**Background**

Owners of pre-charged airguns and paintball markers need bottles filled to 30 MPa, often far from a dive shop. They have a car battery, or a mains converter at home. They need a portable high-pressure air compressor that one person can carry in one hand, set down beside the bottle and run without training. The maker is a small sheet-metal and machining shop with hand assembly. It has no casting plant, and special dies and moulds are justified only for small parts. It will build 3,000 a year.

**Goals**

- Deliver air at 30 MPa, with no oil in the air.
- Fill an empty 0.5 L bottle to 30 MPa in 30 minutes of pumping.
- Keep the pump's head below 70 °C during an unbroken fill.
- Show pressure and pump temperature while running.
- Let the user release the hose's pressure by hand, without a tool, before uncoupling.

**Constraints**

- Supply: 12 V DC, at most 35 A, through an XT60 male panel connector.
- Outlet: plug for a standard 8 mm quick socket.
- Size over everything that projects, handle at rest: 250 mm long, 210 mm wide, 155 mm high.
- Mass: 7 kg at most, without leads and hose.
- Every wall under pressure stays below half its yield stress at 30 MPa.
- Overpressure is released without the user's action before 40 MPa.
- Cooling openings are no wider than 5 mm.
- Used outdoors in dry weather and indoors, standing on a level surface. The user stops the pump at the wanted pressure.

---

**What the brief asks of the pump**

A 0.5 L bottle at 30 MPa holds roughly 150 L of free air. Thirty minutes therefore needs 5 L/min delivered, and more swept, because dead room and heat take their share. I sweep about twice that. The worst load is the last minute of a fill, when the outlet stands at 30 MPa.

**1. Reaching 30 MPa: two stages**

One stage would have to compress about 300 to 1. With a sweep of 35.7 cm³, any dead room above 0.12 cm³ would stop delivery, and a 0.4 mm end gap alone holds 0.5 cm³. The force would be 1,276 mm² x 30 MPa = 38 kN. Two stages it is.

**2. Both stages on one rod**

Two separate cylinders would need a second rod, guide and pair of heads. Instead, a 45 mm piston on a 20 mm rod compresses in the ring-shaped room round the rod, and an 11 mm plunger inside the hollow rod does the second stage. The stroke is 28 mm.

- Sweep: 35.7 cm³ x 300 rpm = 10.7 L/min.
- Retreating, at an estimated 2.5 MPa between the stages: 1,276 x 2.5, less 95 x 2.5 of help on the plunger = 2.95 kN.
- Advancing: 95 mm² x 30 MPa = 2.9 kN.

The strokes load the rod alike. I rate the drive for 3.7 kN. The room ahead of the piston is only vented.

**3. Turning rotation into stroke: a slotted yoke**

A connecting rod four throws long puts the rod's end 56 mm from the crank, and needs a crosshead with its own pin and guide. A yoke needs 33 mm. A bought 32 mm track roller runs in its slot, and the rod screws into its nose. The crank fixes both dead centres, with 0.4 mm left in the first stage and 0.5 mm in the second.

**4. The overhung crank: its own bearing**

The roller's middle lies 33.5 mm from the gear's face. Carried by the motor's 20 mm shaft, 2.9 kN would give 97 N m and 124 MPa, ten times a second, before the keyway's notch. So the crank's hub runs in a 35 x 55 x 15 mm double-row angular contact bearing. The motor's keyed shaft floats in the hub and only turns it. At 3.7 kN the 12 mm crank pin sees 3,700 x 7.5 mm = 28 N m, or 164 MPa at its root, hence 42CrMo4.

**5. Keeping the force out of the case**

Four M5 tie bolts clamp heads and barrel to a welded steel bracket, which holds the bearing housing. The gas force closes through these pieces; case and pipes carry none of it. The pump lies beside the motor. Stacked, the 102 mm motor and the 66 mm heads make 168 mm, over the 155 allowed before any case or feet.

**6. Dry seals and valves**

In the air's path the sliding seals are PTFE, and O-rings press them against their running faces, so no oil is needed. Three rings seal the plunger. The four valves are 4 mm balls with 1 mm of lift. Bare aluminium seats would be hammered five times a second, so two balls seat on stainless fittings and two on pressed-in bronze.

**7. Holding 30 MPa**

The second stage's cylinder is hardened stainless steel, 11 mm inside and 15 outside: about 100 MPa at the bore. Its O-ring is 90 Shore A, so that it isn't pressed into the gap behind it. The aluminium front head's outer wall is thinnest, at 3.5 mm, beside a 10 mm port: about 62 MPa against a yield of 240. Inside, only 1 mm lies between the delivery valve's seat and the feed from the inlet valve. Fittings share one M10 x 1 port on copper washers. Both pipes have brazed olives. The one between the stages is copper, which bends easily to fit; the delivery pipe is 316L stainless steel, as brazed copper is too soft for 30 MPa.

One aluminium block joins gauge, outlet, bleed and a 34.5 MPa burst disc. The bleed screw shuts a 2 mm bore, so the gas pushes on it with only 94 N and fingers can turn it.

**8. Heat and current**

A 60 mm fan blows through the floor over the barrel, and the pipe between the stages cools the air. Gas and friction average an estimated 500 N, so the crank needs 500 N x 0.28 m/s = 140 W. The motor, rated at 350 W, sits behind a 35 A fuse. The pump switch's second pole also feeds fan and display, so switching the pump on switches them on too.

**9. Case and handle**

The chassis is folded from 1.2 mm steel and the cover from 1 mm. Twelve M4 screws join them. The handle is a 0.2 mm spring strip that lies flat and bows up when lifted.

**Making, at 3,000 a year**

- Chassis, cover: turret punch, press brake, powder coat. Holes stay clear of bends, and collars give thread length.
- Bracket: laser, bend, weld, then machine the housing's bore and, from it, the pump's seat, so weld scatter goes into the stock.
- Yoke: laser-cut from wear plate, with slot and nose milled.
- Crank, piston, plunger, cylinder, fittings: turned; running faces ground where hard.
- Heads, block: turned or milled, and drilled; the heads are anodised.
- Barrel: bored tube, honed and hard anodised.
- PTFE rings: turned; the plunger's have lead-ins for their O-rings.
- Handle caps, feet and grip: small dies and moulds.
- Bought: gear motor, bearings, roller, O-rings, balls, gauge, burst disc, filter, switches, fan, display, fuse holder, connector.

**Assembly**

1. Press the bearing on to the crank and into its housing. Join housing, bracket and motor, then add roller and yoke.
2. Fit the seats and the cylinder to the heads. Load the intake valve into the rear head and the other three into their fittings, and screw the fittings in.
3. Fit the rings and pin in the plunger. Pass the rod through the rear head, then add barrel and front head.
4. Screw the rod into the yoke, bolt the pump to the bracket, add the yoke's guide bush, and turn the crank once by hand.
5. Add pipes and block, and lower the drive into the chassis, which already has feet, fan, inlet and fuses.
6. Screw in the outlet plug through the front, tighten block and motor, and the delivery pipe's nuts last. Add drain pipe, filter and switches, then wire.
7. Fit the cover with handle and display, then the bleed screw, and leak-test.

**Check against the brief**

- 30 MPa, no oil: designed for; delivery to be tested.
- 0.5 L in 30 minutes: to be tested. I estimate 24 to 27 minutes of pumping.
- Head below 70 °C: probably missed in an unbroken fill. The heads have no fins, so the user must watch the display and pause. Both need fins, which add mass, and the rear one needs air led to it, as it lies behind the fan. A heat balance must size fins and fan, and in a full-fill test the heads must stay below the thermal switch's lowest trip point.
- Pressure and temperature shown: met, by a gauge to 40 MPa and a display that reads the front head's sensor whenever the pump is on.
- Release by hand: met; two turns open the bleed by 2 mm.
- 12 V, 35 A: should be met while running, as 35 A brings 420 W, three times the crank's estimated need, but missed at starting: a winding that kept the surge to 35 A could give at most 12 x 35 / 4 = 105 W. A soft starter must limit it, and starting under pressure is to be tested.
- XT60 and 8 mm plug: met; the plug's nose is 7.9 mm.
- Size: met, at about 227 x 186 x 137 mm over outlet, knob and handle.
- 7 kg: to be weighed. I aimed at 5.2 kg, but the pieces add up to about 6.2, with an assumed 2 kg for the motor, and the parts still missing must share the other 0.8. Carrying it in one hand isn't shown yet: handle and cover must be worked out for 7 kg x 9.81 = 69 N.
- Half of yield: met by the walls worked so far. The delivery pipe's bore sees 30 x (2² + 0.8²) / (2² - 0.8²) = 41 MPa. Brazing would soften copper to a yield of about 65, which allows only 32. So the pipe is 316L stainless steel, whose annealed yield of about 170 allows 85, though it bends less easily. The other walls worked above meet it; those of the block, fittings and first stage, and the 1 mm under the delivery valve's seat, are still to be worked before release.
- Relief before 40 MPa: met by the disc's 34.5 MPa rating.
- Openings: met, with slots of 3.5 and 4 mm.

No relief valve lies between the stages, so a leaking inlet valve lets 30 MPa back towards parts that work at 2.5. One must go there, opening by 3,700 N / 1,276 mm² = 2.9 MPa. The estimated 2.5 must first be measured with the outlet at 30 MPa, or the valve might blow in every fill. Only the fuse stops the motor automatically; a thermal switch on the front head must do so before 70 °C, through the soft starter, which then stays off until the user turns the pump switch off and on. I also accept that the delivery valve is reached only by lifting the drive out.

**Open points**

Still missing from the model below, and all holding up its release:

- for safety: interstage valve, thermal switch;
- for the brief's limits: fins, air for the rear head, soft starter.

design.py (build123d, millimetres) builds the pieces and their assembly, and ends with product, the parts list, where each made piece names the folder of its shop programs. Its other words: bodies: what moves as one, the first standing still; joins: how the copies of a body hold; joints: a tree, each at 0 in the pose drawn; holds_by: the pair that keeps a setting, or hand, or load; stops: copies that meet at the end of a range; loops: pins that close a linkage; springs: their two ends; cables: drawn only; order: each copy with the way it comes from, and how far; show: about six seconds of the product at work; comes_out: pulls right out; along: threaded on before the wire is fixed; yearly: how many are made in a year; spec: the ratings, loads, sizes and flows of such a product; tolerances: datums, sizes and fits that matter, by piece. Part 1 of 3:

FILE: design.py
"""Portable 12 V, 30 MPa air compressor: a two-stage piston pump on a Scotch yoke, in a folded steel case."""
from math import radians, sqrt, tan

from build123d import *


# Case
CASE_W, CASE_L, TOP, FOOT_H = 170, 210, 127, 10
COVER_T, COVER_HEM, CHASSIS_T, BEND_R, FLANGE = 1, 8, 1.2, 1, 11
COVER_PLAY, COVER_CORNER = 0.3, 3  # room a side for the bends' scatter and the paint; rounded lower corners
CHASSIS_W, CHASSIS_L, CHASSIS_TOP = CASE_W - 2 * (COVER_T + COVER_PLAY), CASE_L - 2, TOP - COVER_T
FRONT, FLOOR = -CHASSIS_L / 2, FOOT_H + CHASSIS_T
LIP_L = CHASSIS_L - 2 * FLANGE - 2  # the floor's side flanges
TOP_LIP, TOP_TAB = 5, 20  # the top flanges are cut back beside their screws, to let the drive in
M4_CLEAR, M6_CLEAR, COLLAR_H = 4.5, 6.6, 1.1  # flanges and their tapped collars
SCREW_INSET = 6.5
SCREW_Y = CHASSIS_L / 2 - SCREW_INSET
SIDE_SCREWS = [(-SCREW_Y, 34), (-SCREW_Y, 110), (SCREW_Y, 34), (SCREW_Y, 100), (0, FOOT_H + SCREW_INSET)]
SLOT_L, BANK, COVER_SLOT, COVER_PITCH, WALL_SLOT, WALL_PITCH = 28, 9, 4, 7.5, 3.5, 6.6
TOP_VENTS = [(-62, -45), (-29.5, -45)]
FRONT_VENT, FRONT_SLOTS = (-52, 97.5), 5
SIDE_VENTS = [(side, y, z) for side, y in ((-1, -45), (1, 15)) for z in (52, 85)]
REAR_VENTS = [(29.5, 84), (62, 84)]
FEET = [(x, y) for x in (-74, 74) for y in (-93, 93)]
FOOT_D, FOOT_SOLE, FOOT_RECESS, FOOT_WEB, FOOT_SPACER = 17.5, 15.5, 10, 4.5, 4

# Handle; the caps' tops are level
CAP_Y, CAP_W, CAP_H, CAP_T, CAP_OUT, CAP_IN = 69.5, 24, 7, 1, 17.5, 18.5
TONGUE_W, TONGUE_L, TONGUE_R, TONGUE_ANGLE, DIMPLE_D, DIMPLE_H = 19, 7, 5.5, 22, 9, 1
GRIP_L, GRIP_W, GRIP_PLAY, RIBS, RIB_PITCH = 126, 19, 0.5, 6, 2
GRIP_T = CAP_H - CAP_T - GRIP_PLAY  # its ends slide freely under the caps
STRIP_L, STRIP_W, STRIP_T, STRIP_SLIDE, SPACER_D = 170, 15, 0.2, 7.5, 6  # thin enough to bow 25 high and spring back
STRIP_SLOT = SPACER_D + 0.3

# Controls: middle, and cut-out
FAN_SWITCH, FAN_SWITCH_CUT = (-11.5, 108.5), (13, 19)
PUMP_SWITCH, PUMP_SWITCH_CUT = (17, 103.5), (22, 28)
ROCK, ROCK_PIVOT = 20, -1
INLET, INLET_CUT, INLET_ROUND, INLET_SCREWS, INLET_PINS, M2_CLEAR = (15, 33), (16.2, 8.6), 4, 21.4, 7.2, 2.4  # XT60
DISPLAY, DISPLAY_CUT = (45.5, 72.5), (45.5, 26.5)
GAUGE_X, GAUGE_Y, GAUGE_D, GAUGE_HOLE, GAUGE_H, DIAL_Z, SCALE = 59, -82.5, 23, 25, 11, 8, 240
OUTLET_Z, OUTLET_HOLE, OUTLET_SCREWS, OUTLET_MOUTH = 101.5, 15.5, 23, 3.8
BLEED_Z, BLEED_HOLE, KNOB_D, KNOB_T, KNOB_X, KNURLS = 104.5, 9.5, 18, 6.5, 90, 58

# Ports (M10 x 1 on a copper washer) and fittings
PORT, PORT_DRILL, PORT_TAP, PORT_DEPTH, FINE = 10, 9, 12.5, 14, 1
HEX, WASHER_T, STUB, NOSE, RELIEF_D, RELIEF_L, CENTRING = 12, 1, 12, 14.5, 8.6, 2, 0.5
UNION_H, PLUG_H, INTAKE_H, OUTLET_H = 10, 4, 9, 5

# Pipes: a nut presses the brazed-on olive into a 60 degree seat; the legs let the nuts slide clear of the thread
PIPE_D, PIPE_TIP, SOCKET_D, SOCKET_END = 4, -1.5, 4.1, -2
CONE_D, CONE_Z, OLIVE_D, OLIVE_TOP = 6, 1.5, 6.6, 4
NUT_THREAD, NUT_DRILL, NUT_TAP, NUT_HEX, NUT_SHANK, NUT_L = 8, 7, 7, 10, 7.5, 11
TRANSFER_WALL, TRANSFER_R, PIPE_RISE, PIPE_BOW = 1, 6, 29, 24
DELIVERY_WALL, DELIVERY_R, LOOP_W, LOOP_H = 1.2, 10, 31, 26  # the loop takes up build errors, heat and shaking

# Ball valves: seat, ball, spring and a hollow stop lie in the nose of a fitting
BALL, SEAT_D, POCKET_D, VALVE_L, LIFT, SPRING_D, WIRE = 4, 3, 5, 9, 1, 3.8, 0.25
STOP_D, STOP_BORE, STOP_FOOT, STOP_WINDOW = 3, 2, 2, 1.8  # the foot is long enough to stay in its pocket while the spring is slack
POCKET_MOUTH = POCKET_D + 0.6
INSERT_BORE, INSERT_L, INSERT_FIT = 2, 3.5, 0.025  # the bronze seats of the delivery and transfer valves; back pressure holds each on its shoulder
BALL_RISE = sqrt(BALL**2 - SEAT_D**2) / 2
SPRING_RISE = BALL_RISE + sqrt(BALL**2 - (SPRING_D - 2 * WIRE) ** 2) / 2
SPRING_L = VALVE_L - STOP_FOOT - SPRING_RISE
STOP_H = VALVE_L - BALL_RISE - LIFT - sqrt(BALL**2 - STOP_BORE**2) / 2
NOSE_RECESS = VALVE_L - (PORT_DEPTH + WASHER_T - NOSE)
INTAKE_SINK = 4  # this valve lies deeper: the head guides its stop, and its air leaves sideways
INTAKE_DEPTH = PORT_DEPTH + INTAKE_SINK

# Pump: the ring-shaped room round the rod sweeps 35.7 cm3, or 10.7 L/min at 300 rpm, and feeds the plunger at about 2.5 MPa,
# so both strokes load the rod alike, with 2.9 kN. Its z runs forward from the back of the rear head
PUMP_X, PUMP_Z = -48, 61
BORE, BARREL_D, STROKE, ROD_D, HP_BORE = 45, 50, 28, 20, 11
THROW, LP_GAP, HP_GAP, FRONT_GAP = STROKE / 2, 0.4, 0.5, 0.6
HEAD_D, HEAD_FLAT, TIE_PITCH, TIE_HOLE, SPIGOT_D = 66, 32, 40, 5.5, BORE - 0.15
REAR_T, REAR_SPIGOT, PILOT_D, PILOT_L, BUSH_D, BUSH_L, ROD_HOLE = 16, 5, 32, 4, 23, 20, 20.3
ROD_GROOVE, BARREL_GROOVE = (24.9, 17.3, 19.5), (42.6, 17.5, 19.5)  # diameter, from, to
SLIPPER_T, SLIPPER_W, ENERGISER = 1, 2, 1.8  # piston and rod slide on PTFE seals; the O-rings behind them stand still
TRANSFER_D, TRANSFER_AT, INTAKE_D, INTAKE_AT = 2.5, 15.5, 3.5, 17.5
TRANSFER_SLANT, TRANSFER_THROAT = 7, 1.5  # the passage slants past the rod's seal into a throat under the valve's seat
FRONT_T, FRONT_SPIGOT, INLET_Z, DELIVERY_Z, HP_FLOOR, HP_FEED = 28, 3, 8.5, 15.5, 6, 2
BREATHERS, PROBE, PROBE_TAP = [(-16, 0), (0, -16)], (12, -12), 6.5
HP_D, HP_L, HP_THREAD, HP_NOSE, HP_FLATS, HP_FLATS_L = 15, 44, 18, 7, 14, 6
BOSS_D, BOSS_L, HP_TAP, HP_SEAL_L, HP_GLAND = 24, 7, 10.5, 2.5, (12.6, -1.9, 0)
HP_MOUTH, HP_LEAD = HP_D + 1, 1.5  # a shallow cone leads the cylinder's O-ring into its bore
O_RING_LEAD, O_RING_ANGLE = 0.9, 20  # ISO 3601-2 lead-in on the cylinder's nose and in the plunger's rings
O_RING_EASE = 2 * O_RING_LEAD * tan(radians(O_RING_ANGLE))  # on the diameter
PISTON_D, PISTON_T, ROD_L, ROD_BORE, ROD_BORE_L = 44.6, 13, 63.5, 15.5, 22.5
TAIL_D, TAIL_L, TAIL_RAMP, TAIL_FLATS, STEM_D, STEM_L = 19, 8, 2, 17, 10, 10  # the tail passes the seal without touching it
RING_ID, RING_W, RING_GAP = 42.1, 5.6, 2
SEAL_GROOVE, RING_GROOVE = (40.1, 1.8, 4), (RING_ID - 0.1, 5.6, 5.8 + RING_W)
PLUNGER_D, PLUNGER_NECK, HP_RING_ID, HP_RING_W, HP_RINGS, HP_RING_PITCH, CROWN = HP_BORE - 0.06, 7, 9.4, 2.4, 3, 4.5, 1.5
LANDS_L, SHANK_D, SHANK_FLOOR, SHANK_PIN, FLOAT = 32, 10.6, 45, 6, 0.6  # the plunger floats on its pin, and finds the cylinder's axis
SPRING_PIN_D, SPRING_PIN_L, PIN_CHAMFER = 4, 18, 5.4
BARREL_L = REAR_SPIGOT + LP_GAP + STROKE + PISTON_T + FRONT_GAP + FRONT_SPIGOT
FRONT_Z = REAR_T + BARREL_L
PISTON_Z = REAR_T + REAR_SPIGOT + LP_GAP + THROW
PLUNGER_L = FRONT_Z + HP_FLOOR - HP_GAP - (PISTON_Z + THROW - SHANK_FLOOR)
PUMP_Y = GAUGE_Y + FRONT_Z + DELIVERY_Z

# Drive: rod, yoke and roller share one middle plane
YOKE_T, YOKE_W, YOKE_H, YOKE_CORNER, YOKE_REACH, YOKE_NOSE, YOKE_TAP = 15, 50, 76, 18, 33, 22, 11.5
ROLLER_D, ROLLER_W, PIN_D, PIN_L, PIN_TAP = 32, 15, 12, 14.7, 12  # NATV12-PP track roller
YOKE_SLOT = ROLLER_D + 0.06
YOKE_SLOT_L = YOKE_SLOT + STROKE + 1
GUIDE_D, GUIDE_BORE, GUIDE_L = 10, 4.2, 7
CRANK_D, CRANK_T, JOURNAL_L, SHOULDER_D, SHOULDER_H = 44, 19.5, 17, 26, 3  # the shoulder keeps the rod clear of crank and housing
SHAFT_D, SHAFT_L, SHAFT_PLAY, END_GAP = 20, 16.5, 0.02, 0.5  # H7/h6, greased: the shaft floats in the crank and only turns it
KEY_W, KEY_L, KEY_TOP, KEYWAY_TOP = 6, 14, 12.5, 12.8  # DIN 6885 key
BRACKET_T, BRACKET_H, BRACKET_W, BRACKET_TAIL, PLATE_T = 4, 88, 60, 32, 7.5
MOTOR_PILOT, MOTOR_PILOT_L, GEAR_BOLTS = 35, 3, (44, 56)
GEAR_SCREWS = [(y * GEAR_BOLTS[0] / 2, z * GEAR_BOLTS[1] / 2) for y in (-1, 1) for z in (-1, 1)]
GUIDE_SLOT, BRACKET_CORNER = (GUIDE_D + STROKE + 4, GUIDE_D + 0.6), 45
CRANK_Y = PUMP_Y - PISTON_Z + ROD_L + YOKE_REACH
CRANK_X = PUMP_X + ROLLER_W / 2 + SHOULDER_H + CRANK_T
GEAR_X = CRANK_X + END_GAP + MOTOR_PILOT_L
BRACKET_REACH = CRANK_Y - PUMP_Y - PLATE_T
PLATE_OFFSET = GEAR_X - BRACKET_W / 2 - PUMP_X
PAD, PAD_D, PAD_H = (-60, 20), 20, 6  # takes the overhanging pump's weight off the motor's foot
MOTOR_X, MOTOR_Y, MOTOR_Z, MOTOR_D = GEAR_X + 20.5, 18, 66, 100
MOTOR_FOOT = MOTOR_X + 34
MOTOR_BOLTS, MOTOR_SLOT = [(MOTOR_FOOT + x, MOTOR_Y + y) for x in (-21, 21) for y in (-47.5, 47.5)], 9  # the drive is set to the pipe
INTAKE_ACCESS, ACCESS_D = (PUMP_X, PUMP_Y - REAR_T / 2), 20  # filter and intake seat come out through the floor
FAN, FAN_SIZE, FAN_T, FAN_HOLES = (PUMP_X, -52), 60, 15, 50
FAN_SCREWS = [(FAN[0] + x * FAN_HOLES / 2, FAN[1] + y * FAN_HOLES / 2) for x in (-1, 1) for y in (-1, 1)]
GRILLE = [(FAN[0] + x, FAN[1] + n * WALL_PITCH) for n in range(-4, 5) for x in ((-15.5, 15.5) if abs(n) < 3 else (0,))]
FUSE, FUSE_PITCH, FUSE_WAYS = (35, -62), 24, 8
FUSE_SCREWS = [(FUSE[0] + s * FUSE_PITCH / 2, FUSE[1]) for s in (-1, 1)]

# Main bearing: it carries the crank and hands the rod's force to the bracket; its housing also centres the gear motor
MAIN_BORE, MAIN_D, MAIN_W = 35, 55, 15  # 3907-2RS: two rows of balls, back to back
JOURNAL_D, MAIN_SEAT = MAIN_BORE + 0.01, MAIN_D - 0.02  # k6 and N7
RETAINER_T, RETAINER_W, RETAINER_SLOT, RETAINER_SINK = 0.8, 3, 1, 0.7  # a spiral ring beside each of the bearing's rings
HOUSING_W, HOUSING_H, HOUSING_RECESS, HEAD_BORE, HEAD_SINK = 2 * BRACKET_TAIL, 70, 48, 11, 7
REGISTER_D, REGISTER_L, REGISTER_PLAY = 52, 3.5, 0.03
CRANK_SINK = BRACKET_T - MOTOR_PILOT_L - END_GAP  # the crank's end, below the inside of the web
HOUSING_T, HOUSING_FLOOR = CRANK_T - CRANK_SINK, JOURNAL_L - MAIN_W - CRANK_SINK

# Manifold, about the crossing of its drillings
BLOCK_LEFT, BLOCK_RIGHT, BLOCK_D, BLOCK_H, BLOCK_TAP = -11, 21, 41, 31, 8.5
BLOCK_FRONT = FRONT + CHASSIS_T - GAUGE_Y
BLEED_THREAD, BLEED_TAP, BLEED_DEPTH, BLEED_BORE, BLEED_HOLE_L = 8, 8.5, 11, 2, 18
BLEED_EDGE = BLEED_DEPTH + (SEAT_D - BLEED_BORE) / 2
BLEED_L = KNOB_X - (GAUGE_X + BLOCK_RIGHT - BLEED_EDGE)
VENT_X, VENT_Y, VENT_D, VENT_TAP = 11.5, 2, 2, 8.5
DRAIN_D, DRAIN_BORE, DRAIN_IN, DRAIN_END, DRAIN_HOLE = 6, 3, 7, 7, 8  # a pipe leads air and water out under the floor
DRAIN, DRAIN_L = (GAUGE_X + VENT_X, GAUGE_Y + VENT_Y), OUTLET_Z - BLOCK_H / 2 - DRAIN_END

# Places: z points out of a port or a panel
DOWN, LEFT, RIGHT = Rot(180, 0, 0), Rot(0, -90, 0), Rot(0, 90, 0)
FORE, AFT = Rot(90, 0, 0), Rot(-90, 0, 0)
PUMP = Pos(PUMP_X, PUMP_Y, PUMP_Z) * FORE
TRANSFER_PORT, INTAKE_PORT = Pos(0, HEAD_FLAT, REAR_T / 2) * AFT, Pos(0, -HEAD_FLAT, REAR_T / 2) * FORE
INLET_PORT, DELIVERY_PORT, CENTRE_PORT = Pos(0, HEAD_FLAT, INLET_Z) * AFT, Pos(HEAD_FLAT, 0, DELIVERY_Z) * RIGHT, Pos(0, 0, FRONT_T)
GAUGE_PORT, FEED_PORT = Pos(0, 0, BLOCK_H / 2), Pos(0, 0, -BLOCK_H / 2) * DOWN
VENT = Pos(VENT_X, VENT_Y, -BLOCK_H / 2) * DOWN
OUTLET_PORT, BURST_PORT = Pos(0, BLOCK_FRONT, 0) * FORE, Pos(0, BLOCK_FRONT + BLOCK_D, 0) * AFT
BLEED_PORT = Pos(BLOCK_RIGHT, 0, BLEED_Z - OUTLET_Z) * RIGHT
YOKE_END = Pos(-YOKE_REACH, 0, YOKE_T / 2) * LEFT
PIPE_END = WASHER_T + PIPE_TIP
PIPE_SPAN = FRONT_Z + INLET_Z - REAR_T / 2
PIPE_RUN = GAUGE_X - PUMP_X - HEAD_FLAT - PIPE_END
TRANSFER_PATH = [(0, 0, 0), (0, 0, PIPE_RISE), (-PIPE_BOW, -PIPE_SPAN / 2, PIPE_RISE), (0, -PIPE_SPAN, PIPE_RISE), (0, -PIPE_SPAN, 0)]
DELIVERY_PATH = [(0, 0, 0), (PIPE_RUN - LOOP_W, 0, 0), (PIPE_RUN - LOOP_W, 0, -LOOP_H), (PIPE_RUN, 0, -LOOP_H),
                 (PIPE_RUN, 0, OUTLET_Z - BLOCK_H / 2 - PIPE_END - PUMP_Z)]
ON, UNDER = (Align.CENTER, Align.CENTER, Align.MIN), (Align.CENTER, Align.CENTER, Align.MAX)
CUT = Mode.SUBTRACT


def turned(profile):
    """A solid of revolution about z, from (diameter, z) corners."""
    with BuildPart() as p:
        with BuildSketch(Plane.XZ):
            with BuildLine():
                Polyline([(d / 2, z) for d, z in profile], close=True)
            make_face()
        revolve(axis=Axis.Z)
    return p.part


def tube(outside, inside, start, end):
    return turned([(inside, start), (outside, start), (outside, end), (inside, end)])


def drilled(*steps, point=True):
    """A stepped hole below z = 0, from (diameter, depth) pairs; it ends in a 140 degree drill point."""
    profile, z = [(0, 0)], 0
    for d, depth in steps:
        profile += [(d, z), (d, -depth)]
        z = -depth
    return turned(profile + [(0, z - (d / 2 * tan(radians(20)) if point else 0))])


def port(*deeper, point=True):
    return drilled((PORT, PORT_TAP), (PORT_DRILL, PORT_DEPTH), *deeper, point=point)


def hexagon(blank, across=HEX):
    with BuildPart() as p:
        add(blank)
        with BuildSketch():
            RegularPolygon(across / 2, 6, major_radius=False)
        extrude(amount=50, both=True, mode=Mode.INTERSECT)
    return p.part


def folded(width, height, t, r, opening, at):
    """The section of a folded box, with a part of it left open."""
    with BuildSketch() as s:
        RectangleRounded(width, height, r + t)
        RectangleRounded(width - 2 * t, height - 2 * t, r, mode=CUT)
        with Locations(at):
            Rectangle(*opening, mode=CUT)
    return s.sketch


def slots(count, width, pitch):
    with BuildSketch() as s:
        with GridLocations(0, pitch, 1, count):
            SlotOverall(SLOT_L, width)
    return s.sketch


def inlet_outline(width, height):
    """XT60: one end is round."""
    with BuildSketch() as s:
        Rectangle(width, height)
        fillet(s.vertices().group_by(Axis.X)[0], INLET_ROUND)
    return s.sketch


def seats(width, top):
    """Where the cover's screws cross the outer faces of a box."""
    return [Pos(0, s * SCREW_Y, top) for s in (-1, 1)] + [Pos(s * width / 2, y, z) * way for s, way in ((-1, LEFT), (1, RIGHT)) for y, z in SIDE_SCREWS]


COVER_SEATS, COLLARS = seats(CASE_W, TOP), seats(CHASSIS_W, CHASSIS_TOP)
FOOT_SEATS = [Pos(x, y, FOOT_H) * DOWN for x, y in FEET]


def make_chassis():
    t, height, corner = CHASSIS_T, CHASSIS_TOP - FOOT_H, BEND_R + CHASSIS_T
    centre, gap = (0, 0, FOOT_H + height / 2), CHASSIS_L - 2 * FLANGE
    with BuildPart() as p:
        with BuildSketch(Plane.YZ.shift_origin(centre)):  # floor, front, rear and top flanges
            add(folded(CHASSIS_L, height, t, BEND_R, (gap, height), (0, height / 2)))
        extrude(amount=CHASSIS_W / 2 - corner, both=True)
        with BuildSketch(Plane(centre)):  # side flanges of front and rear
            add(folded(CHASSIS_W, CHASSIS_L, t, BEND_R, (CASE_W, gap), (0, 0)))
        extrude(amount=height / 2 - corner, both=True)
        with BuildSketch(Plane.XZ.shift_origin(centre)):  # side flanges of the floor
            add(folded(CHASSIS_W, height, t, BEND_R, (CASE_W, height), (0, FLANGE)))
        extrude(amount=LIP_L / 2, both=True)
        with BuildSketch(Plane.XZ.offset(-FRONT)):
            with Locations(FRONT_VENT):
                add(slots(FRONT_SLOTS, WALL_SLOT, WALL_PITCH))
            for at, size in ((FAN_SWITCH, FAN_SWITCH_CUT), (PUMP_SWITCH, PUMP_SWITCH_CUT)):
                with Locations(at):
                    Rectangle(*size)
            with Locations(INLET):
                add(inlet_outline(*INLET_CUT))
                with GridLocations(INLET_SCREWS, 0, 2, 1):
                    Circle(M2_CLEAR / 2)
            with Locations((GAUGE_X, OUTLET_Z)):
                Circle(OUTLET_HOLE / 2)
                with GridLocations(0, OUTLET_SCREWS, 1, 2):
                    Circle(M4_CLEAR / 2)
        extrude(amount=-t, mode=CUT)
        with BuildSketch(Plane.XZ.offset(FRONT)):
            with Locations(REAR_VENTS):
                add(slots(BANK, WALL_SLOT, WALL_PITCH))
        extrude(amount=t, mode=CUT)
        with BuildSketch(Plane.XY.offset(FOOT_H)):
            with Locations(GRILLE):
                SlotOverall(SLOT_L, WALL_SLOT)
            with Locations(*FAN_SCREWS, *FUSE_SCREWS):
                Circle(M4_CLEAR / 2)
            with Locations(MOTOR_BOLTS):
                SlotOverall(MOTOR_SLOT, M6_CLEAR, rotation=90)
            for at, d in ((DRAIN, DRAIN_HOLE), (INTAKE_ACCESS, ACCESS_D)):
                with Locations(at):
                    Circle(d / 2)
        extrude(amount=t, mode=CUT)
        with BuildSketch(Plane.XY.offset(CHASSIS_TOP)):
            Rectangle(CASE_W, CHASSIS_L - 2 * TOP_LIP)
            Rectangle(TOP_TAB, CHASSIS_L, mode=CUT)
        extrude(amount=-t, mode=CUT)
        with Locations(*COLLARS, *FOOT_SEATS):
            Cylinder(2 + t / 2, t + COLLAR_H, align=UNDER)
            Hole(2, t + COLLAR_H)
    return p.part

def make_cover():
    t, height = COVER_T, TOP - COVER_HEM
    with BuildPart() as p:
        with BuildSketch(Plane.XZ.shift_origin((0, 0, COVER_HEM))):
            add(folded(CASE_W, 2 * height, t, BEND_R, (CASE_W, height), (0, -height / 2)))
        extrude(amount=CASE_L / 2, both=True)
        fillet(p.edges().filter_by(Axis.X).group_by(Axis.Z)[0], COVER_CORNER)
        with BuildSketch(Plane.XY.offset(TOP)):
            with Locations(TOP_VENTS):
                add(slots(BANK, COVER_SLOT, COVER_PITCH))
            with Locations(DISPLAY):
                Rectangle(*DISPLAY_CUT)
            with Locations((GAUGE_X, GAUGE_Y)):
                Circle(GAUGE_HOLE / 2)
        extrude(amount=-t, mode=CUT)
        with BuildSketch(*[Pos(side * CASE_W / 2, y, z) * RIGHT for side, y, z in SIDE_VENTS]):
            add(slots(BANK, COVER_SLOT, COVER_PITCH))
        extrude(amount=t, both=True, mode=CUT)
        with Locations(*COVER_SEATS, (0, -CAP_Y, TOP), (0, CAP_Y, TOP)):
            Hole(M4_CLEAR / 2, t)
        with Locations(Pos(CASE_W / 2, GAUGE_Y, BLEED_Z) * RIGHT):
            Hole(BLEED_HOLE / 2, t)
    return p.part

def make_foot():
    with BuildPart() as p:
        add(turned([(SPACER_D, 0), (FOOT_D, 0), (FOOT_SOLE, FOOT_H), (FOOT_RECESS + 0.5, FOOT_H), (FOOT_RECESS, FOOT_WEB), (SPACER_D, FOOT_WEB)]))
        fillet(p.faces().sort_by(Axis.Z)[-1].outer_wire().edges(), 1.5)
    return p.part


def make_handle_cap():
    """The screw is at the origin, the top at z = 0, and the mouth looks along +y."""
    t, corner = CAP_T, 2 * CAP_T
    mouth = Pos(0, CAP_IN, t)
    lip = mouth * Rot(TONGUE_ANGLE, 0, 0) * Pos(0, 0, -t)
    with BuildPart() as p:
        with BuildSketch(Plane.XZ.shift_origin((0, 0, -CAP_H)).offset(-CAP_IN)):  # top and sides
            add(folded(CAP_W, 2 * CAP_H, t, t, (CAP_W, CAP_H), (0, -CAP_H / 2)))
        extrude(amount=CAP_IN + CAP_OUT - corner)
        with BuildSketch(Plane.YZ.shift_origin((0, 0, -CAP_H))):  # closed end
            add(folded(2 * CAP_OUT, 2 * CAP_H, t, t, (2 * CAP_OUT, CAP_H), (0, -CAP_H / 2)))
            split(bisect_by=Plane.YZ, keep=Keep.BOTTOM)
        extrude(amount=CAP_W / 2 - corner, both=True)
        with BuildSketch(Plane.XZ.offset(-CAP_IN)):  # the tongue flares up, to let the strap bow
            Rectangle(TONGUE_W, t, align=(Align.CENTER, Align.MAX))
        revolve(axis=Axis(mouth.position, (1, 0, 0)), revolution_arc=TONGUE_ANGLE)
        with BuildSketch(lip) as tongue:
            Rectangle(TONGUE_W, TONGUE_L, align=(Align.CENTER, Align.MIN))
            fillet(tongue.vertices().group_by(Axis.Y)[-1], TONGUE_R)
        extrude(amount=-t)
        dimple = [(0, 0), (DIMPLE_D + 2 * DIMPLE_H, 0), (DIMPLE_D, -DIMPLE_H), (0, -DIMPLE_H)]
        add(turned([(d, z - t) for d, z in dimple]))
        add(turned(dimple), mode=CUT)
        Hole(M4_CLEAR / 2, CAP_H)
    return p.part


def make_handle_strip():
    with BuildPart() as p:
        with BuildSketch():
            RectangleRounded(STRIP_W, STRIP_L, 3)
            with GridLocations(0, 2 * CAP_Y + STRIP_SLIDE, 1, 2):
                SlotCenterToCenter(STRIP_SLIDE, STRIP_SLOT, rotation=90, mode=CUT)
        extrude(amount=STRIP_T / 2, both=True)
    return p.part


def make_handle_grip():
    with BuildPart() as p:
        with BuildSketch(Plane.XZ):
            SlotOverall(GRIP_W, GRIP_T)
            with Locations((0, GRIP_T / 2 + 0.25)), GridLocations(RIB_PITCH, 0, RIBS, 1):
                Circle(0.5, mode=CUT)
            Rectangle(STRIP_W, STRIP_T, mode=CUT)
        extrude(amount=GRIP_L / 2, both=True)
    return p.part


def make_crank_bracket():
    """The motor's shaft is at the origin; the web's outside lies on x = 0."""
    t = BRACKET_T
    with BuildPart() as p:
        with BuildSketch(Plane.XZ.shift_origin((-BRACKET_W, 0, 0)).offset(-BRACKET_TAIL)):
            add(folded(2 * BRACKET_W, BRACKET_H, t, t, (BRACKET_W, BRACKET_H), (-BRACKET_W / 2, 0)))
        extrude(amount=BRACKET_TAIL + BRACKET_REACH)
        chamfer(p.edges().group_by(Axis.X)[0].filter_by(Axis.Z).group_by(Axis.Y)[-1].sort_by(Axis.Z)[0], BRACKET_CORNER)  # carries no load
        with BuildSketch(Plane.YZ):
            Circle(REGISTER_D / 2)
            with Locations(GEAR_SCREWS):
                Circle(M6_CLEAR / 2)
        extrude(amount=-t, mode=CUT)
        with BuildSketch(Plane((PUMP_X - GEAR_X, 0, BRACKET_H / 2))):
            SlotOverall(*GUIDE_SLOT, rotation=90)
        extrude(amount=-t, mode=CUT)
    return p.part


def make_bracket_plate():
    with BuildPart() as p:
        with BuildSketch():
            with Locations((PLATE_OFFSET, 0)):
                RectangleRounded(BRACKET_W, BRACKET_H, BRACKET_T)
            Circle(PILOT_D / 2, mode=CUT)
            with GridLocations(TIE_PITCH, TIE_PITCH, 2, 2):
                Circle(2.5, mode=CUT)
        extrude(amount=-PLATE_T)
    return p.part


REGISTER = [(REGISTER_D - 1, -REGISTER_L), (REGISTER_D - REGISTER_PLAY, 0.5 - REGISTER_L), (REGISTER_D - REGISTER_PLAY, 0)]
HOUSING_BORE = [(MAIN_D + 1, HOUSING_T), (MAIN_SEAT, HOUSING_T - 0.5), (MAIN_SEAT, HOUSING_FLOOR), (HOUSING_RECESS, HOUSING_FLOOR),
                (HOUSING_RECESS, MOTOR_PILOT_L - BRACKET_T), (MOTOR_PILOT, MOTOR_PILOT_L - BRACKET_T)]
PILOT_MOUTH = [(MOTOR_PILOT + 1, -REGISTER_L), (MOTOR_PILOT, 0.5 - REGISTER_L)]
HOUSING_GROOVE = (MAIN_D + 2 * RETAINER_SINK, HOUSING_FLOOR + MAIN_W, HOUSING_FLOOR + MAIN_W + RETAINER_SLOT)


def make_bearing_housing():
    """z = 0 lies on the inside of the bracket's web; the register passes through the web and takes the gear's pilot."""
    with BuildPart() as p:
        Box(HOUSING_W, HOUSING_H, HOUSING_T, align=ON)
        add(turned([(0, -REGISTER_L), *REGISTER, (0, 0)]))
        add(turned([(0, HOUSING_T), *HOUSING_BORE, *PILOT_MOUTH[::-1], (0, -REGISTER_L)]), mode=CUT)
        add(tube(HOUSING_GROOVE[0], HOUSING_RECESS, *HOUSING_GROOVE[1:]), mode=CUT)
        with Locations((0, 0, HOUSING_T)), Locations(GEAR_SCREWS):
            CounterBoreHole(M6_CLEAR / 2, HEAD_BORE / 2, HEAD_SINK)
    return p.part


SHAFT_SEAT = [(SHAFT_D + 1, 0), (SHAFT_D, 0.5), (SHAFT_D, SHAFT_L + END_GAP)]
JOURNAL = [(MAIN_BORE - 0.6, 0), (JOURNAL_D, 0.5), (JOURNAL_D, JOURNAL_L), (CRANK_D, JOURNAL_L)]
JOURNAL_GROOVE = (MAIN_BORE - 2 * RETAINER_SINK, JOURNAL_L - MAIN_W - RETAINER_SLOT, JOURNAL_L - MAIN_W)
KEYWAY, PIN_TOP = Pos(KEYWAY_TOP - KEY_W / 2, 0, CRANK_T), CRANK_T + SHOULDER_H + PIN_L
CRANK_PIN = [(PIN_D - 0.6, PIN_TOP), (PIN_D, PIN_TOP - 0.3), (PIN_D, CRANK_T + SHOULDER_H), (SHOULDER_D, CRANK_T + SHOULDER_H), (SHOULDER_D, CRANK_T)]


def make_crank():
    """The hub is the main journal. The pin lies on -y and the keyway, which goes right through, on +x."""
    with BuildPart() as p:
        add(turned([*JOURNAL, (CRANK_D, CRANK_T), (0, CRANK_T), (0, SHAFT_L + END_GAP), *SHAFT_SEAT[::-1]]))
        add(tube(CRANK_D, *JOURNAL_GROOVE), mode=CUT)
        with Locations((0, -THROW, 0)):
            add(turned([(0, PIN_TOP), *CRANK_PIN, (0, CRANK_T)]))
        Cylinder(CRANK_D / 2, PIN_TOP, align=ON, mode=Mode.INTERSECT)
        with Locations((0, -THROW, PIN_TOP)):
            add(drilled((6, PIN_TAP), (5, PIN_TAP + 2)), mode=CUT)
        with Locations(KEYWAY):
            Box(KEY_W, KEY_W, CRANK_T, align=UNDER, mode=CUT)
    return p.part


def yoke_outline(reach):
    with BuildSketch() as s:
        RectangleRounded(YOKE_W, YOKE_H, YOKE_CORNER)
        Rectangle(reach, YOKE_NOSE, align=(Align.MAX, Align.CENTER))
        fillet([v for v in s.vertices() if abs(abs(v.Y) - YOKE_NOSE / 2) < 0.01 and v.X > 1 - reach], 6)
    return s.sketch


def make_yoke():
    """The slot runs along y; the rod screws into the nose, on -x, until its shoulder bears."""
    with BuildPart() as p:
        with BuildSketch():
            add(yoke_outline(YOKE_REACH))
            SlotOverall(YOKE_SLOT_L, YOKE_SLOT, rotation=90, mode=CUT)
        extrude(amount=YOKE_T)
        with Locations(YOKE_END):
            add(drilled((STEM_D, YOKE_TAP), (STEM_D - FINE, YOKE_TAP + 1.5 * FINE), point=False), mode=CUT)
        with Locations(Pos(0, YOKE_H / 2, YOKE_T / 2) * AFT):
            Hole(2, YOKE_H / 2)
    return p.part


def make_guide_bush():
    return tube(GUIDE_D, GUIDE_BORE, 0, GUIDE_L)


ROD_RUN, CENTRE_D, STEM_END = ROD_D - 0.05, 3, -ROD_L - STEM_L
ROD_TAIL = [(RELIEF_D, STEM_END), (STEM_D, STEM_END + 0.7), (STEM_D, -ROD_L), (TAIL_D, -ROD_L), (TAIL_D, TAIL_L - ROD_L)]
ROD_START = TAIL_L + TAIL_RAMP - ROD_L
STEM_RELIEF = (RELIEF_D, -ROD_L - RELIEF_L, -ROD_L)
PISTON_BORES = [(BOSS_D + 1, BOSS_L), (ROD_BORE, PISTON_T + ROD_BORE_L), (SHANK_D + FLOAT, PISTON_T + SHANK_FLOOR)]
PIN_MOUTHS = [Pos(0, 0, SHANK_PIN - SHANK_FLOOR) * way * Pos(0, 0, ROD_RUN / 2) for way in (LEFT, RIGHT)]


def make_piston():
    """Piston and hollow rod in one; the high-pressure cylinder dips into the rod."""
    with BuildPart() as p:
        add(turned([(0, STEM_END + CENTRE_D / 2 / tan(radians(30))), (CENTRE_D, STEM_END), *ROD_TAIL, (ROD_RUN, ROD_START), (ROD_RUN, 0),
                    (PISTON_D, 0), (PISTON_D, PISTON_T), (0, PISTON_T)]))
        for groove in (SEAL_GROOVE, RING_GROOVE, STEM_RELIEF):
            add(tube(BORE, *groove), mode=CUT)
        with Locations((0, 0, PISTON_T)):
            add(drilled(*PISTON_BORES, point=False), mode=CUT)
        with Locations(PIN_MOUTHS):
            CounterSinkHole(SPRING_PIN_D / 2, PIN_CHAMFER / 2, ROD_D / 2, 90)
        with Locations((0, 0, -ROD_L)), GridLocations(TAIL_FLATS + 2, 0, 2, 1):  # spanner flats
            Box(2, ROD_D, TAIL_L, align=ON, mode=CUT)
    return p.part


PLUNGER_CROWN = [(PLUNGER_D - 1, PLUNGER_L), (PLUNGER_D, PLUNGER_L - 0.7)]
PLUNGER_STEP = [(PLUNGER_D, PLUNGER_L - LANDS_L), (SHANK_D, PLUNGER_L - LANDS_L - 0.5)]
PLUNGER_GROOVES = [(PLUNGER_NECK, z - HP_RING_W - 0.1, z) for z in (PLUNGER_L - CROWN - n * HP_RING_PITCH for n in range(HP_RINGS))]


def make_plunger():
    """Its end bears on the floor of the rod's bore; the pin only draws it back. The rings are stretched on over a cone."""
    with BuildPart() as p:
        add(turned([(0, PLUNGER_L), *PLUNGER_CROWN, *PLUNGER_STEP, (SHANK_D, 0), (0, 0)]))
        for groove in PLUNGER_GROOVES:
            add(tube(HP_BORE, *groove), mode=CUT)
        with Locations(Pos(0, 0, SHANK_PIN) * LEFT):
            Hole((SPRING_PIN_D + FLOAT) / 2)
    return p.part


def make_piston_ring():
    """A split rider ring, which keeps the piston off the barrel."""
    with BuildPart() as p:
        add(tube(BORE, RING_ID, -RING_W / 2, RING_W / 2))
        with Locations((0, BORE / 2, 0)):
            Box(RING_GAP, 10, RING_W, mode=CUT)
    return p.part


HP_RING_MOUTH = [(HP_RING_ID + O_RING_EASE, HP_RING_W / 2), (HP_RING_ID, HP_RING_W / 2 - O_RING_LEAD)]
HP_RING_BORE = HP_RING_MOUTH + [(d, -z) for d, z in HP_RING_MOUTH[::-1]]


def make_plunger_ring():
    """Both mouths have a lead-in, so it goes over its greased O-ring either way round."""
    return turned([*HP_RING_BORE, (HP_BORE, -HP_RING_W / 2), (HP_BORE, HP_RING_W / 2)])


BOSS_END = -FRONT_SPIGOT - BOSS_L
HP_SHOULDER = BOSS_END - HP_FLOOR
HP_OUTSIDE = [(HP_GLAND[0] - O_RING_EASE, 0), (HP_GLAND[0], -O_RING_LEAD), HP_GLAND[:2], (HP_D - 0.05, HP_GLAND[1]),
              (HP_D - 0.05, 1 - HP_NOSE), (HP_THREAD, -HP_NOSE), (HP_THREAD, HP_SHOULDER), (HP_D, HP_SHOULDER)]


def make_hp_cylinder():
    """Its nose bottoms in the head, and carries an O-ring, which goes on over a lead-in."""
    with BuildPart() as p:
        add(turned([(HP_BORE, 0), *HP_OUTSIDE, (HP_D, -HP_L), (HP_BORE + 1, -HP_L), (HP_BORE, -HP_L + 0.5 / tan(radians(30)))]))
        with Locations((0, 0, -HP_L)), GridLocations(HP_FLATS + 2, 0, 2, 1):  # spanner flats
            Box(2, HP_D, HP_FLATS_L, align=ON, mode=CUT)
    return p.part


LEAD_IN = (1, 1.2)  # on the diameter, and along the bore


def make_barrel():
    mouth, deep = BORE + LEAD_IN[0], LEAD_IN[1]
    return turned([(mouth, 0), (BARREL_D, 0), (BARREL_D, BARREL_L), (mouth, BARREL_L), (BORE, BARREL_L - deep), (BORE, deep)])


def head_side(spigot, length, face, way):
    """One side of a head, from the end of its spigot to the rim."""
    return [(d, face + way * z) for d, z in ((spigot - 1, length), (spigot, length - 0.5), (spigot, 0), (HEAD_D - 1, 0), (HEAD_D, -0.5))]


REAR_BACK, REAR_FACE = head_side(PILOT_D - 0.05, PILOT_L, 0, -1), head_side(SPIGOT_D, REAR_SPIGOT, REAR_T, 1)
FRONT_BACK, FRONT_FACE = head_side(SPIGOT_D, FRONT_SPIGOT, 0, -1), [(HEAD_D - 1, FRONT_T), (HEAD_D, FRONT_T - 0.5)]
BUSH_END = BUSH_L - PILOT_L + 0.3
REAR_BORE = [(BUSH_D + 1, -PILOT_L), (BUSH_D, 0.5 - PILOT_L), (BUSH_D, BUSH_END), (ROD_HOLE, BUSH_END), (ROD_HOLE, REAR_T + REAR_SPIGOT)]
TRANSFER_WAY = (Pos(0, TRANSFER_AT, REAR_T + REAR_SPIGOT) * Rot(-TRANSFER_SLANT, 0, 0) * Pos(0, 0, 1), TRANSFER_D, REAR_SPIGOT + REAR_T / 2 + 1)
INTAKE_WAY = (Pos(0, -INTAKE_AT, REAR_T + REAR_SPIGOT), INTAKE_D, REAR_SPIGOT + REAR_T / 2 - 1)
INSERT_FLOOR = PORT_DEPTH + INSERT_L
REAR_PORTS = [(TRANSFER_PORT, [(POCKET_D, INSERT_FLOOR), (SEAT_D, INSERT_FLOOR + TRANSFER_THROAT)]), (INTAKE_PORT, [(POCKET_D, INTAKE_DEPTH)])]


def make_rear_head():
    with BuildPart() as p:
        add(turned([*REAR_BACK, *REAR_FACE[::-1], *REAR_BORE[::-1]]))
        add(tube(ROD_GROOVE[0], ROD_D, *ROD_GROOVE[1:]), mode=CUT)
        add(tube(BORE, *BARREL_GROOVE), mode=CUT)
        with GridLocations(TIE_PITCH, TIE_PITCH, 2, 2):
            Hole(TIE_HOLE / 2)
        for place, deeper in REAR_PORTS:
            with Locations(place):
                Box(HEAD_D, HEAD_D, 2, align=ON, mode=CUT)
                add(port(*deeper, point=False), mode=CUT)
        for place, d, depth in (TRANSFER_WAY, INTAKE_WAY):
            with Locations(place):
                add(drilled((d, depth)), mode=CUT)
    return p.part


BOSS = [(BOSS_D, BOSS_END), (BOSS_D, -FRONT_SPIGOT)]
HP_MOUTH_Z = HP_FLOOR - HP_SEAL_L - HP_LEAD
HP_SOCKET = [(HP_THREAD - FINE, BOSS_END), (HP_THREAD - FINE, HP_MOUTH_Z), (HP_MOUTH, HP_MOUTH_Z), (HP_D, HP_FLOOR - HP_SEAL_L), (HP_D, HP_FLOOR)]
FRONT_PASSAGES = [(INLET_PORT, HP_FEED, HEAD_FLAT), (DELIVERY_PORT, TRANSFER_D, HEAD_FLAT - PORT_DRILL / 2 + 0.5)]


def make_front_head():
    with BuildPart() as p:
        add(turned([(0, HP_FLOOR), *HP_SOCKET[::-1], *BOSS, *FRONT_BACK, *FRONT_FACE[::-1], (0, FRONT_T)]))
        with GridLocations(TIE_PITCH, TIE_PITCH, 2, 2):
            Hole(TIE_HOLE / 2)
        with Locations(BREATHERS):  # vent the room ahead of the piston
            Hole(TIE_HOLE / 2)
        with Locations((0, 0, BOSS_END)):
            Hole(HP_THREAD / 2, HP_TAP)
        with Locations(CENTRE_PORT):
            add(port((POCKET_D, INSERT_FLOOR), (TRANSFER_D, FRONT_T)), mode=CUT)
        for place, d, depth in FRONT_PASSAGES:
            with Locations(place):
                Box(HEAD_D, HEAD_D, 2, align=ON, mode=CUT)
                add(port((d, depth)), mode=CUT)
        with Locations((*PROBE, FRONT_T)):
            add(drilled((4, PROBE_TAP), (3.3, PROBE_TAP + 2)), mode=CUT)
    return p.part

DRILLINGS = [(GAUGE_PORT, BLOCK_H - PORT_DEPTH + 0.5), (OUTLET_PORT, -BLOCK_FRONT), (BURST_PORT, BLOCK_FRONT + BLOCK_D)]
VENT_DEPTH = BLEED_Z - OUTLET_Z + BLOCK_H / 2

def make_manifold():
    with BuildPart() as p:
        with Locations((BLOCK_LEFT, BLOCK_FRONT, 0)):
            Box(BLOCK_RIGHT - BLOCK_LEFT, BLOCK_D, BLOCK_H, align=(Align.MIN, Align.MIN, Align.CENTER))
        with Locations(FEED_PORT):
            add(port(point=False), mode=CUT)
        for place, depth in DRILLINGS:
            with Locations(place):
                add(port((SEAT_D, depth)), mode=CUT)
        with Locations(OUTLET_PORT), GridLocations(0, OUTLET_SCREWS, 1, 2):
            add(drilled((4, BLOCK_TAP), (3.3, BLOCK_TAP + 2)), mode=CUT)
        with Locations(BLEED_PORT):
            add(drilled((BLEED_THREAD, BLEED_TAP), (BLEED_THREAD - FINE, BLEED_DEPTH), (BLEED_BORE, BLEED_HOLE_L)), mode=CUT)
        with Locations(BLEED_PORT * Pos(0, 0, -BLEED_DEPTH)):  # the bleed's seat: the screw's cone shuts on the edge of the bore
            CounterSinkHole(BLEED_BORE / 2, SEAT_D / 2, BLEED_HOLE_L - BLEED_DEPTH, 90)
        with Locations(VENT):
            add(drilled((DRAIN_D, VENT_TAP), (DRAIN_D - 1, VENT_TAP + 1.5), (VENT_D, VENT_DEPTH)), mode=CUT)
    return p.part


DRAIN_TIP = [(DRAIN_D - 1.4, -DRAIN_IN), (DRAIN_D, 0.7 - DRAIN_IN)]


def make_drain_pipe():
    return turned([(DRAIN_BORE, -DRAIN_IN), *DRAIN_TIP, (DRAIN_D, DRAIN_L), (DRAIN_BORE, DRAIN_L)])


# Fittings: z = 0 is the face under the hexagon, where a short collar centres the washer
THREAD_RELIEF = [(PORT, -RELIEF_L), (RELIEF_D, -RELIEF_L), (RELIEF_D, -CENTRING), (PORT, -CENTRING)]
SHORT_STUB = [(RELIEF_D, -STUB), (PORT, 0.7 - STUB), *THREAD_RELIEF, (PORT, 0)]
LONG_STUB = [(RELIEF_D, -NOSE)] + SHORT_STUB
PLUG_STUB = [(POCKET_D + 2, -NOSE), (POCKET_D + 2, -STUB)] + SHORT_STUB  # the air leaves round its slim nose
NUT_SOCKET = [(NUT_THREAD, 0), (NUT_THREAD, -NUT_TAP), (NUT_DRILL, -NUT_TAP), (NUT_DRILL, CONE_Z - UNION_H)]  # below the hexagon's top
QUICK_NOSE = [(d, OUTLET_H + z) for d, z in (  # 8 mm quick plug
    (7.9, 0), (7.9, 4), (6.2, 4.9), (6.2, 7.4), (7.9, 8.3), (7.9, 12.5), (6.7, 13.5))]


def hex_head(height):
    return [(14, 0), (14, height - 0.7), (11.6, height)]


def valve_nose(bore, recess):
    """Guides a ball, and seats it or its stop."""
    return [(bore, recess - NOSE), (POCKET_D, recess - NOSE), (POCKET_D, (POCKET_MOUTH - POCKET_D) / 2 - NOSE), (POCKET_MOUTH, -NOSE)]


def on_cone(d):
    return d, CONE_Z + (d - CONE_D) / 2 / tan(radians(30))


def make_union():
    seat = [(d, UNION_H + z) for d, z in NUT_SOCKET] + [on_cone(CONE_D), on_cone(SOCKET_D), (SOCKET_D, SOCKET_END), (SEAT_D, SOCKET_END)]
    return hexagon(turned(LONG_STUB + hex_head(UNION_H) + seat + valve_nose(SEAT_D, NOSE_RECESS)))


def make_intake_seat():
    socket = [(d, INTAKE_H + z) for d, z in NUT_SOCKET + [(SEAT_D, NUT_SOCKET[-1][1])]]
    return hexagon(turned(LONG_STUB + hex_head(INTAKE_H) + socket + valve_nose(SEAT_D, NOSE_RECESS - INTAKE_SINK)))


def make_valve_plug():
    return hexagon(turned(PLUG_STUB + hex_head(PLUG_H) + [(0, PLUG_H)] + valve_nose(0, NOSE_RECESS)))


def make_outlet_plug():
    top = QUICK_NOSE[-1][1]
    return hexagon(turned(SHORT_STUB + hex_head(OUTLET_H) + QUICK_NOSE + [(OUTLET_MOUTH, top), (SEAT_D, top - (OUTLET_MOUTH - SEAT_D) / 2), (SEAT_D, -STUB)]))


OLIVE = [on_cone(SOCKET_D + 0.5), on_cone(OLIVE_D), (OLIVE_D, OLIVE_TOP)]


def make_olive():
    return turned([(SOCKET_D, OLIVE[0][1]), *OLIVE, (SOCKET_D, OLIVE_TOP)])


NUT_BORE, NUT_CORNERS, NUT_RELIEF = PIPE_D + 0.2, 11.6, (OLIVE_D, NUT_SHANK - 1.5, NUT_SHANK)
NUT_OUTSIDE = [(OLIVE_D, 0), (NUT_THREAD, 0.7), (NUT_THREAD, NUT_SHANK), (NUT_CORNERS, NUT_SHANK), (NUT_CORNERS, NUT_L - 0.6), (NUT_HEX - 0.4, NUT_L)]


def make_tube_nut():
    with BuildPart() as p:
        add(hexagon(turned([(NUT_BORE, 0), *NUT_OUTSIDE, (NUT_BORE, NUT_L)]), NUT_HEX))
        add(tube(NUT_CORNERS, *NUT_RELIEF), mode=CUT)
    return p.part


INSERT_OUTSIDE = [(POCKET_D + INSERT_FIT, 0), (POCKET_D + INSERT_FIT, 0.7 - INSERT_L), (POCKET_D - 0.5, -INSERT_L)]


def make_valve_seat():
    """The ball seals in its 90 degree cone."""
    return turned([(SEAT_D, 0), *INSERT_OUTSIDE, (INSERT_BORE, -INSERT_L), (INSERT_BORE, (INSERT_BORE - SEAT_D) / 2)])


STOP_OUTSIDE = [(STOP_D, STOP_H), (STOP_D, STOP_FOOT), (POCKET_D - 0.2, STOP_FOOT), (POCKET_D - 0.2, 0)]
STOP_CROSS = Pos(0, 0, STOP_FOOT + 0.2 + STOP_WINDOW / 2) * RIGHT


def make_valve_stop():
    """The spring stands on its foot; the ball lands on its mouth, and the air goes in by the cross hole."""
    with BuildPart() as p:
        add(turned([(STOP_BORE, STOP_H), *STOP_OUTSIDE, (STOP_BORE, 0)]))
        with Locations(STOP_CROSS):
            Hole(STOP_WINDOW / 2)
    return p.part


# The bleed screw's 60 degree cone meets its seat at z = 0; the knob's straight knurl is hobbed
BLEED_THREAD_Z = (4.5, 17)
BLEED_STEM = [*((d, (d - BLEED_BORE) / 2 / tan(radians(30))) for d in (1, 5)), (5, BLEED_THREAD_Z[0]), (BLEED_THREAD - 1.4, BLEED_THREAD_Z[0]),
              (BLEED_THREAD, BLEED_THREAD_Z[0] + 0.7), (BLEED_THREAD, BLEED_L), (KNOB_D - 1, BLEED_L), (KNOB_D, BLEED_L + 0.5)]
KNOB_FACE = [(KNOB_D - 1.6, BLEED_L + KNOB_T), (KNOB_D, BLEED_L + KNOB_T - 0.8)]


def make_bleed_screw():
    module = KNOB_D / (KNURLS + 2)
    with BuildPart() as p:
        add(turned([(0, BLEED_STEM[0][1]), *BLEED_STEM, *KNOB_FACE[::-1], (0, BLEED_L + KNOB_T)]))
        with BuildSketch(Plane.XY.offset(BLEED_L)):
            with PolarLocations(KNOB_D / 2, KNURLS, 180 / KNURLS):
                Polygon((-2.25 * module, 0.1), (-2.25 * module, -0.1), (0.05, -0.39), (0.05, 0.39), align=None)
        extrude(amount=KNOB_T, mode=CUT)
    return p.part


def pipe(corners, wall, radius):
    with BuildPart() as p:
        with BuildLine() as path:
            FilletPolyline(corners, radius=radius)
        with BuildSketch(Plane(corners[0], z_dir=corners[1])):
            Circle(PIPE_D / 2)
            Circle(PIPE_D / 2 - wall, mode=CUT)
        sweep(path=path.wire())
    return p.part


def make_transfer_pipe():
    return pipe(TRANSFER_PATH, TRANSFER_WALL, TRANSFER_R)


def make_delivery_pipe():
    return pipe(DELIVERY_PATH, DELIVERY_WALL, DELIVERY_R)


def make_valve_spring():
    return tube(SPRING_D, SPRING_D - 2 * WIRE, 0, SPRING_L)


# Bought parts
def cross_screw(d, length, head_d, head_h, washers=0):
    """Pan or truss head; captive flat and spring washers lie under it if they have a height."""
    with BuildPart() as p:
        with Locations((0, 0, washers)):
            Cylinder(head_d / 2, head_h, align=ON)
            fillet(p.edges().sort_by(Axis.Z)[-1], head_h * 0.6)
            Cylinder(d / 2, length, align=UNDER)
        if washers:
            add(tube(9, d, 0, 0.8))
            add(tube(head_d - 0.3, d, 0.8, washers - 0.2))
        with BuildSketch(Plane.XY.offset(washers + head_h)):
            Rectangle(d * 1.05, d / 4)
            Rectangle(d / 4, d * 1.05)
        extrude(amount=-head_h * 0.7, mode=CUT)
    return p.part


def socket_screw(d, length):
    head_d, key = {4: (7, 3), 5: (8.5, 4), 6: (10, 5)}[d]
    with BuildPart() as p:
        Cylinder(head_d / 2, d, align=ON)
        Cylinder(d / 2, length, align=UNDER)
        with BuildSketch(Plane.XY.offset(d)):
            RegularPolygon(key / 2, 6, major_radius=False)
        extrude(amount=-d / 2, mode=CUT)
    return p.part


def o_ring(bore, cord):
    return Torus((bore + cord) / 2, cord / 2)


def slipper(bore):
    return tube(bore + 2 * SLIPPER_T, bore, -SLIPPER_W / 2, SLIPPER_W / 2)


def make_roller_inner_ring():
    """With its two side plates."""
    return turned([(PIN_D, 0), (23, 0), (23, 0.45), (20, 0.45), (20, ROLLER_W - 0.45), (23, ROLLER_W - 0.45), (23, ROLLER_W), (PIN_D, ROLLER_W)])


MAIN_INNER, MAIN_OUTER = 41, 49.5


def make_bearing_outer_ring():
    """With balls and seals, which lie below its faces."""
    return turned([(MAIN_INNER + 0.06, 0.4), (MAIN_OUTER, 0.4), (MAIN_OUTER, 0), (MAIN_D, 0), (MAIN_D, MAIN_W), (MAIN_OUTER, MAIN_W),
                   (MAIN_OUTER, MAIN_W - 0.4), (MAIN_INNER + 0.06, MAIN_W - 0.4)])


def retainer(outside):
    """A spiral ring, as one open turn."""
    with BuildPart() as p:
        add(tube(outside, outside - 2 * RETAINER_W, -RETAINER_T / 2, RETAINER_T / 2))
        with Locations((0, outside / 2, 0)):
            Box(6, 4 * RETAINER_W, RETAINER_T, mode=CUT)
    return p.part


FILTER_THREAD = 5.5


def make_intake_filter():
    with BuildPart() as p:
        add(hexagon(turned([(5, -FILTER_THREAD), (NUT_THREAD, -FILTER_THREAD), (NUT_THREAD, 0), (14, 0), (14, 5), (0, 5), (0, 3), (9, 3), (9, 2), (5, 1)])))
        with Locations((0, 0, 5)), PolarLocations(3, 8):  # the pores of its sintered disc
            Hole(0.7, 2)
    return p.part


def make_burst_plug():
    with BuildPart() as p:
        add(hexagon(turned(SHORT_STUB + hex_head(6) + [(0, 6), (0, -3), (SEAT_D, -3), (SEAT_D, -STUB)])))
        with Locations(Pos(0, 0, 3) * FORE):  # side vents behind the disc
            Hole(1)
    return p.part


def make_gauge():
    case = [(GAUGE_D, 0), (GAUGE_D, GAUGE_H - 1), (GAUGE_D - 1.6, GAUGE_H), (20, GAUGE_H), (20, DIAL_Z - 0.5), (0, DIAL_Z - 0.5)]
    with BuildPart() as p:
        add(turned(SHORT_STUB + case + [(0, -3), (2, -3), (2, -STUB)]))
        with GridLocations(GAUGE_D + 1, 0, 2, 1):  # spanner flats
            Box(2, GAUGE_D, 5, align=ON, mode=CUT)
    return p.part


def make_gauge_dial():
    with BuildPart() as p:
        add(tube(20, 1.1, DIAL_Z - 0.5, DIAL_Z))
        with Locations((0, 0, DIAL_Z)), PolarLocations(8, 9, 0, SCALE * 9 / 8):  # ticks, 0 to 40 MPa
            Box(2.5, 0.5, 0.3, align=UNDER, mode=CUT)
    return p.part
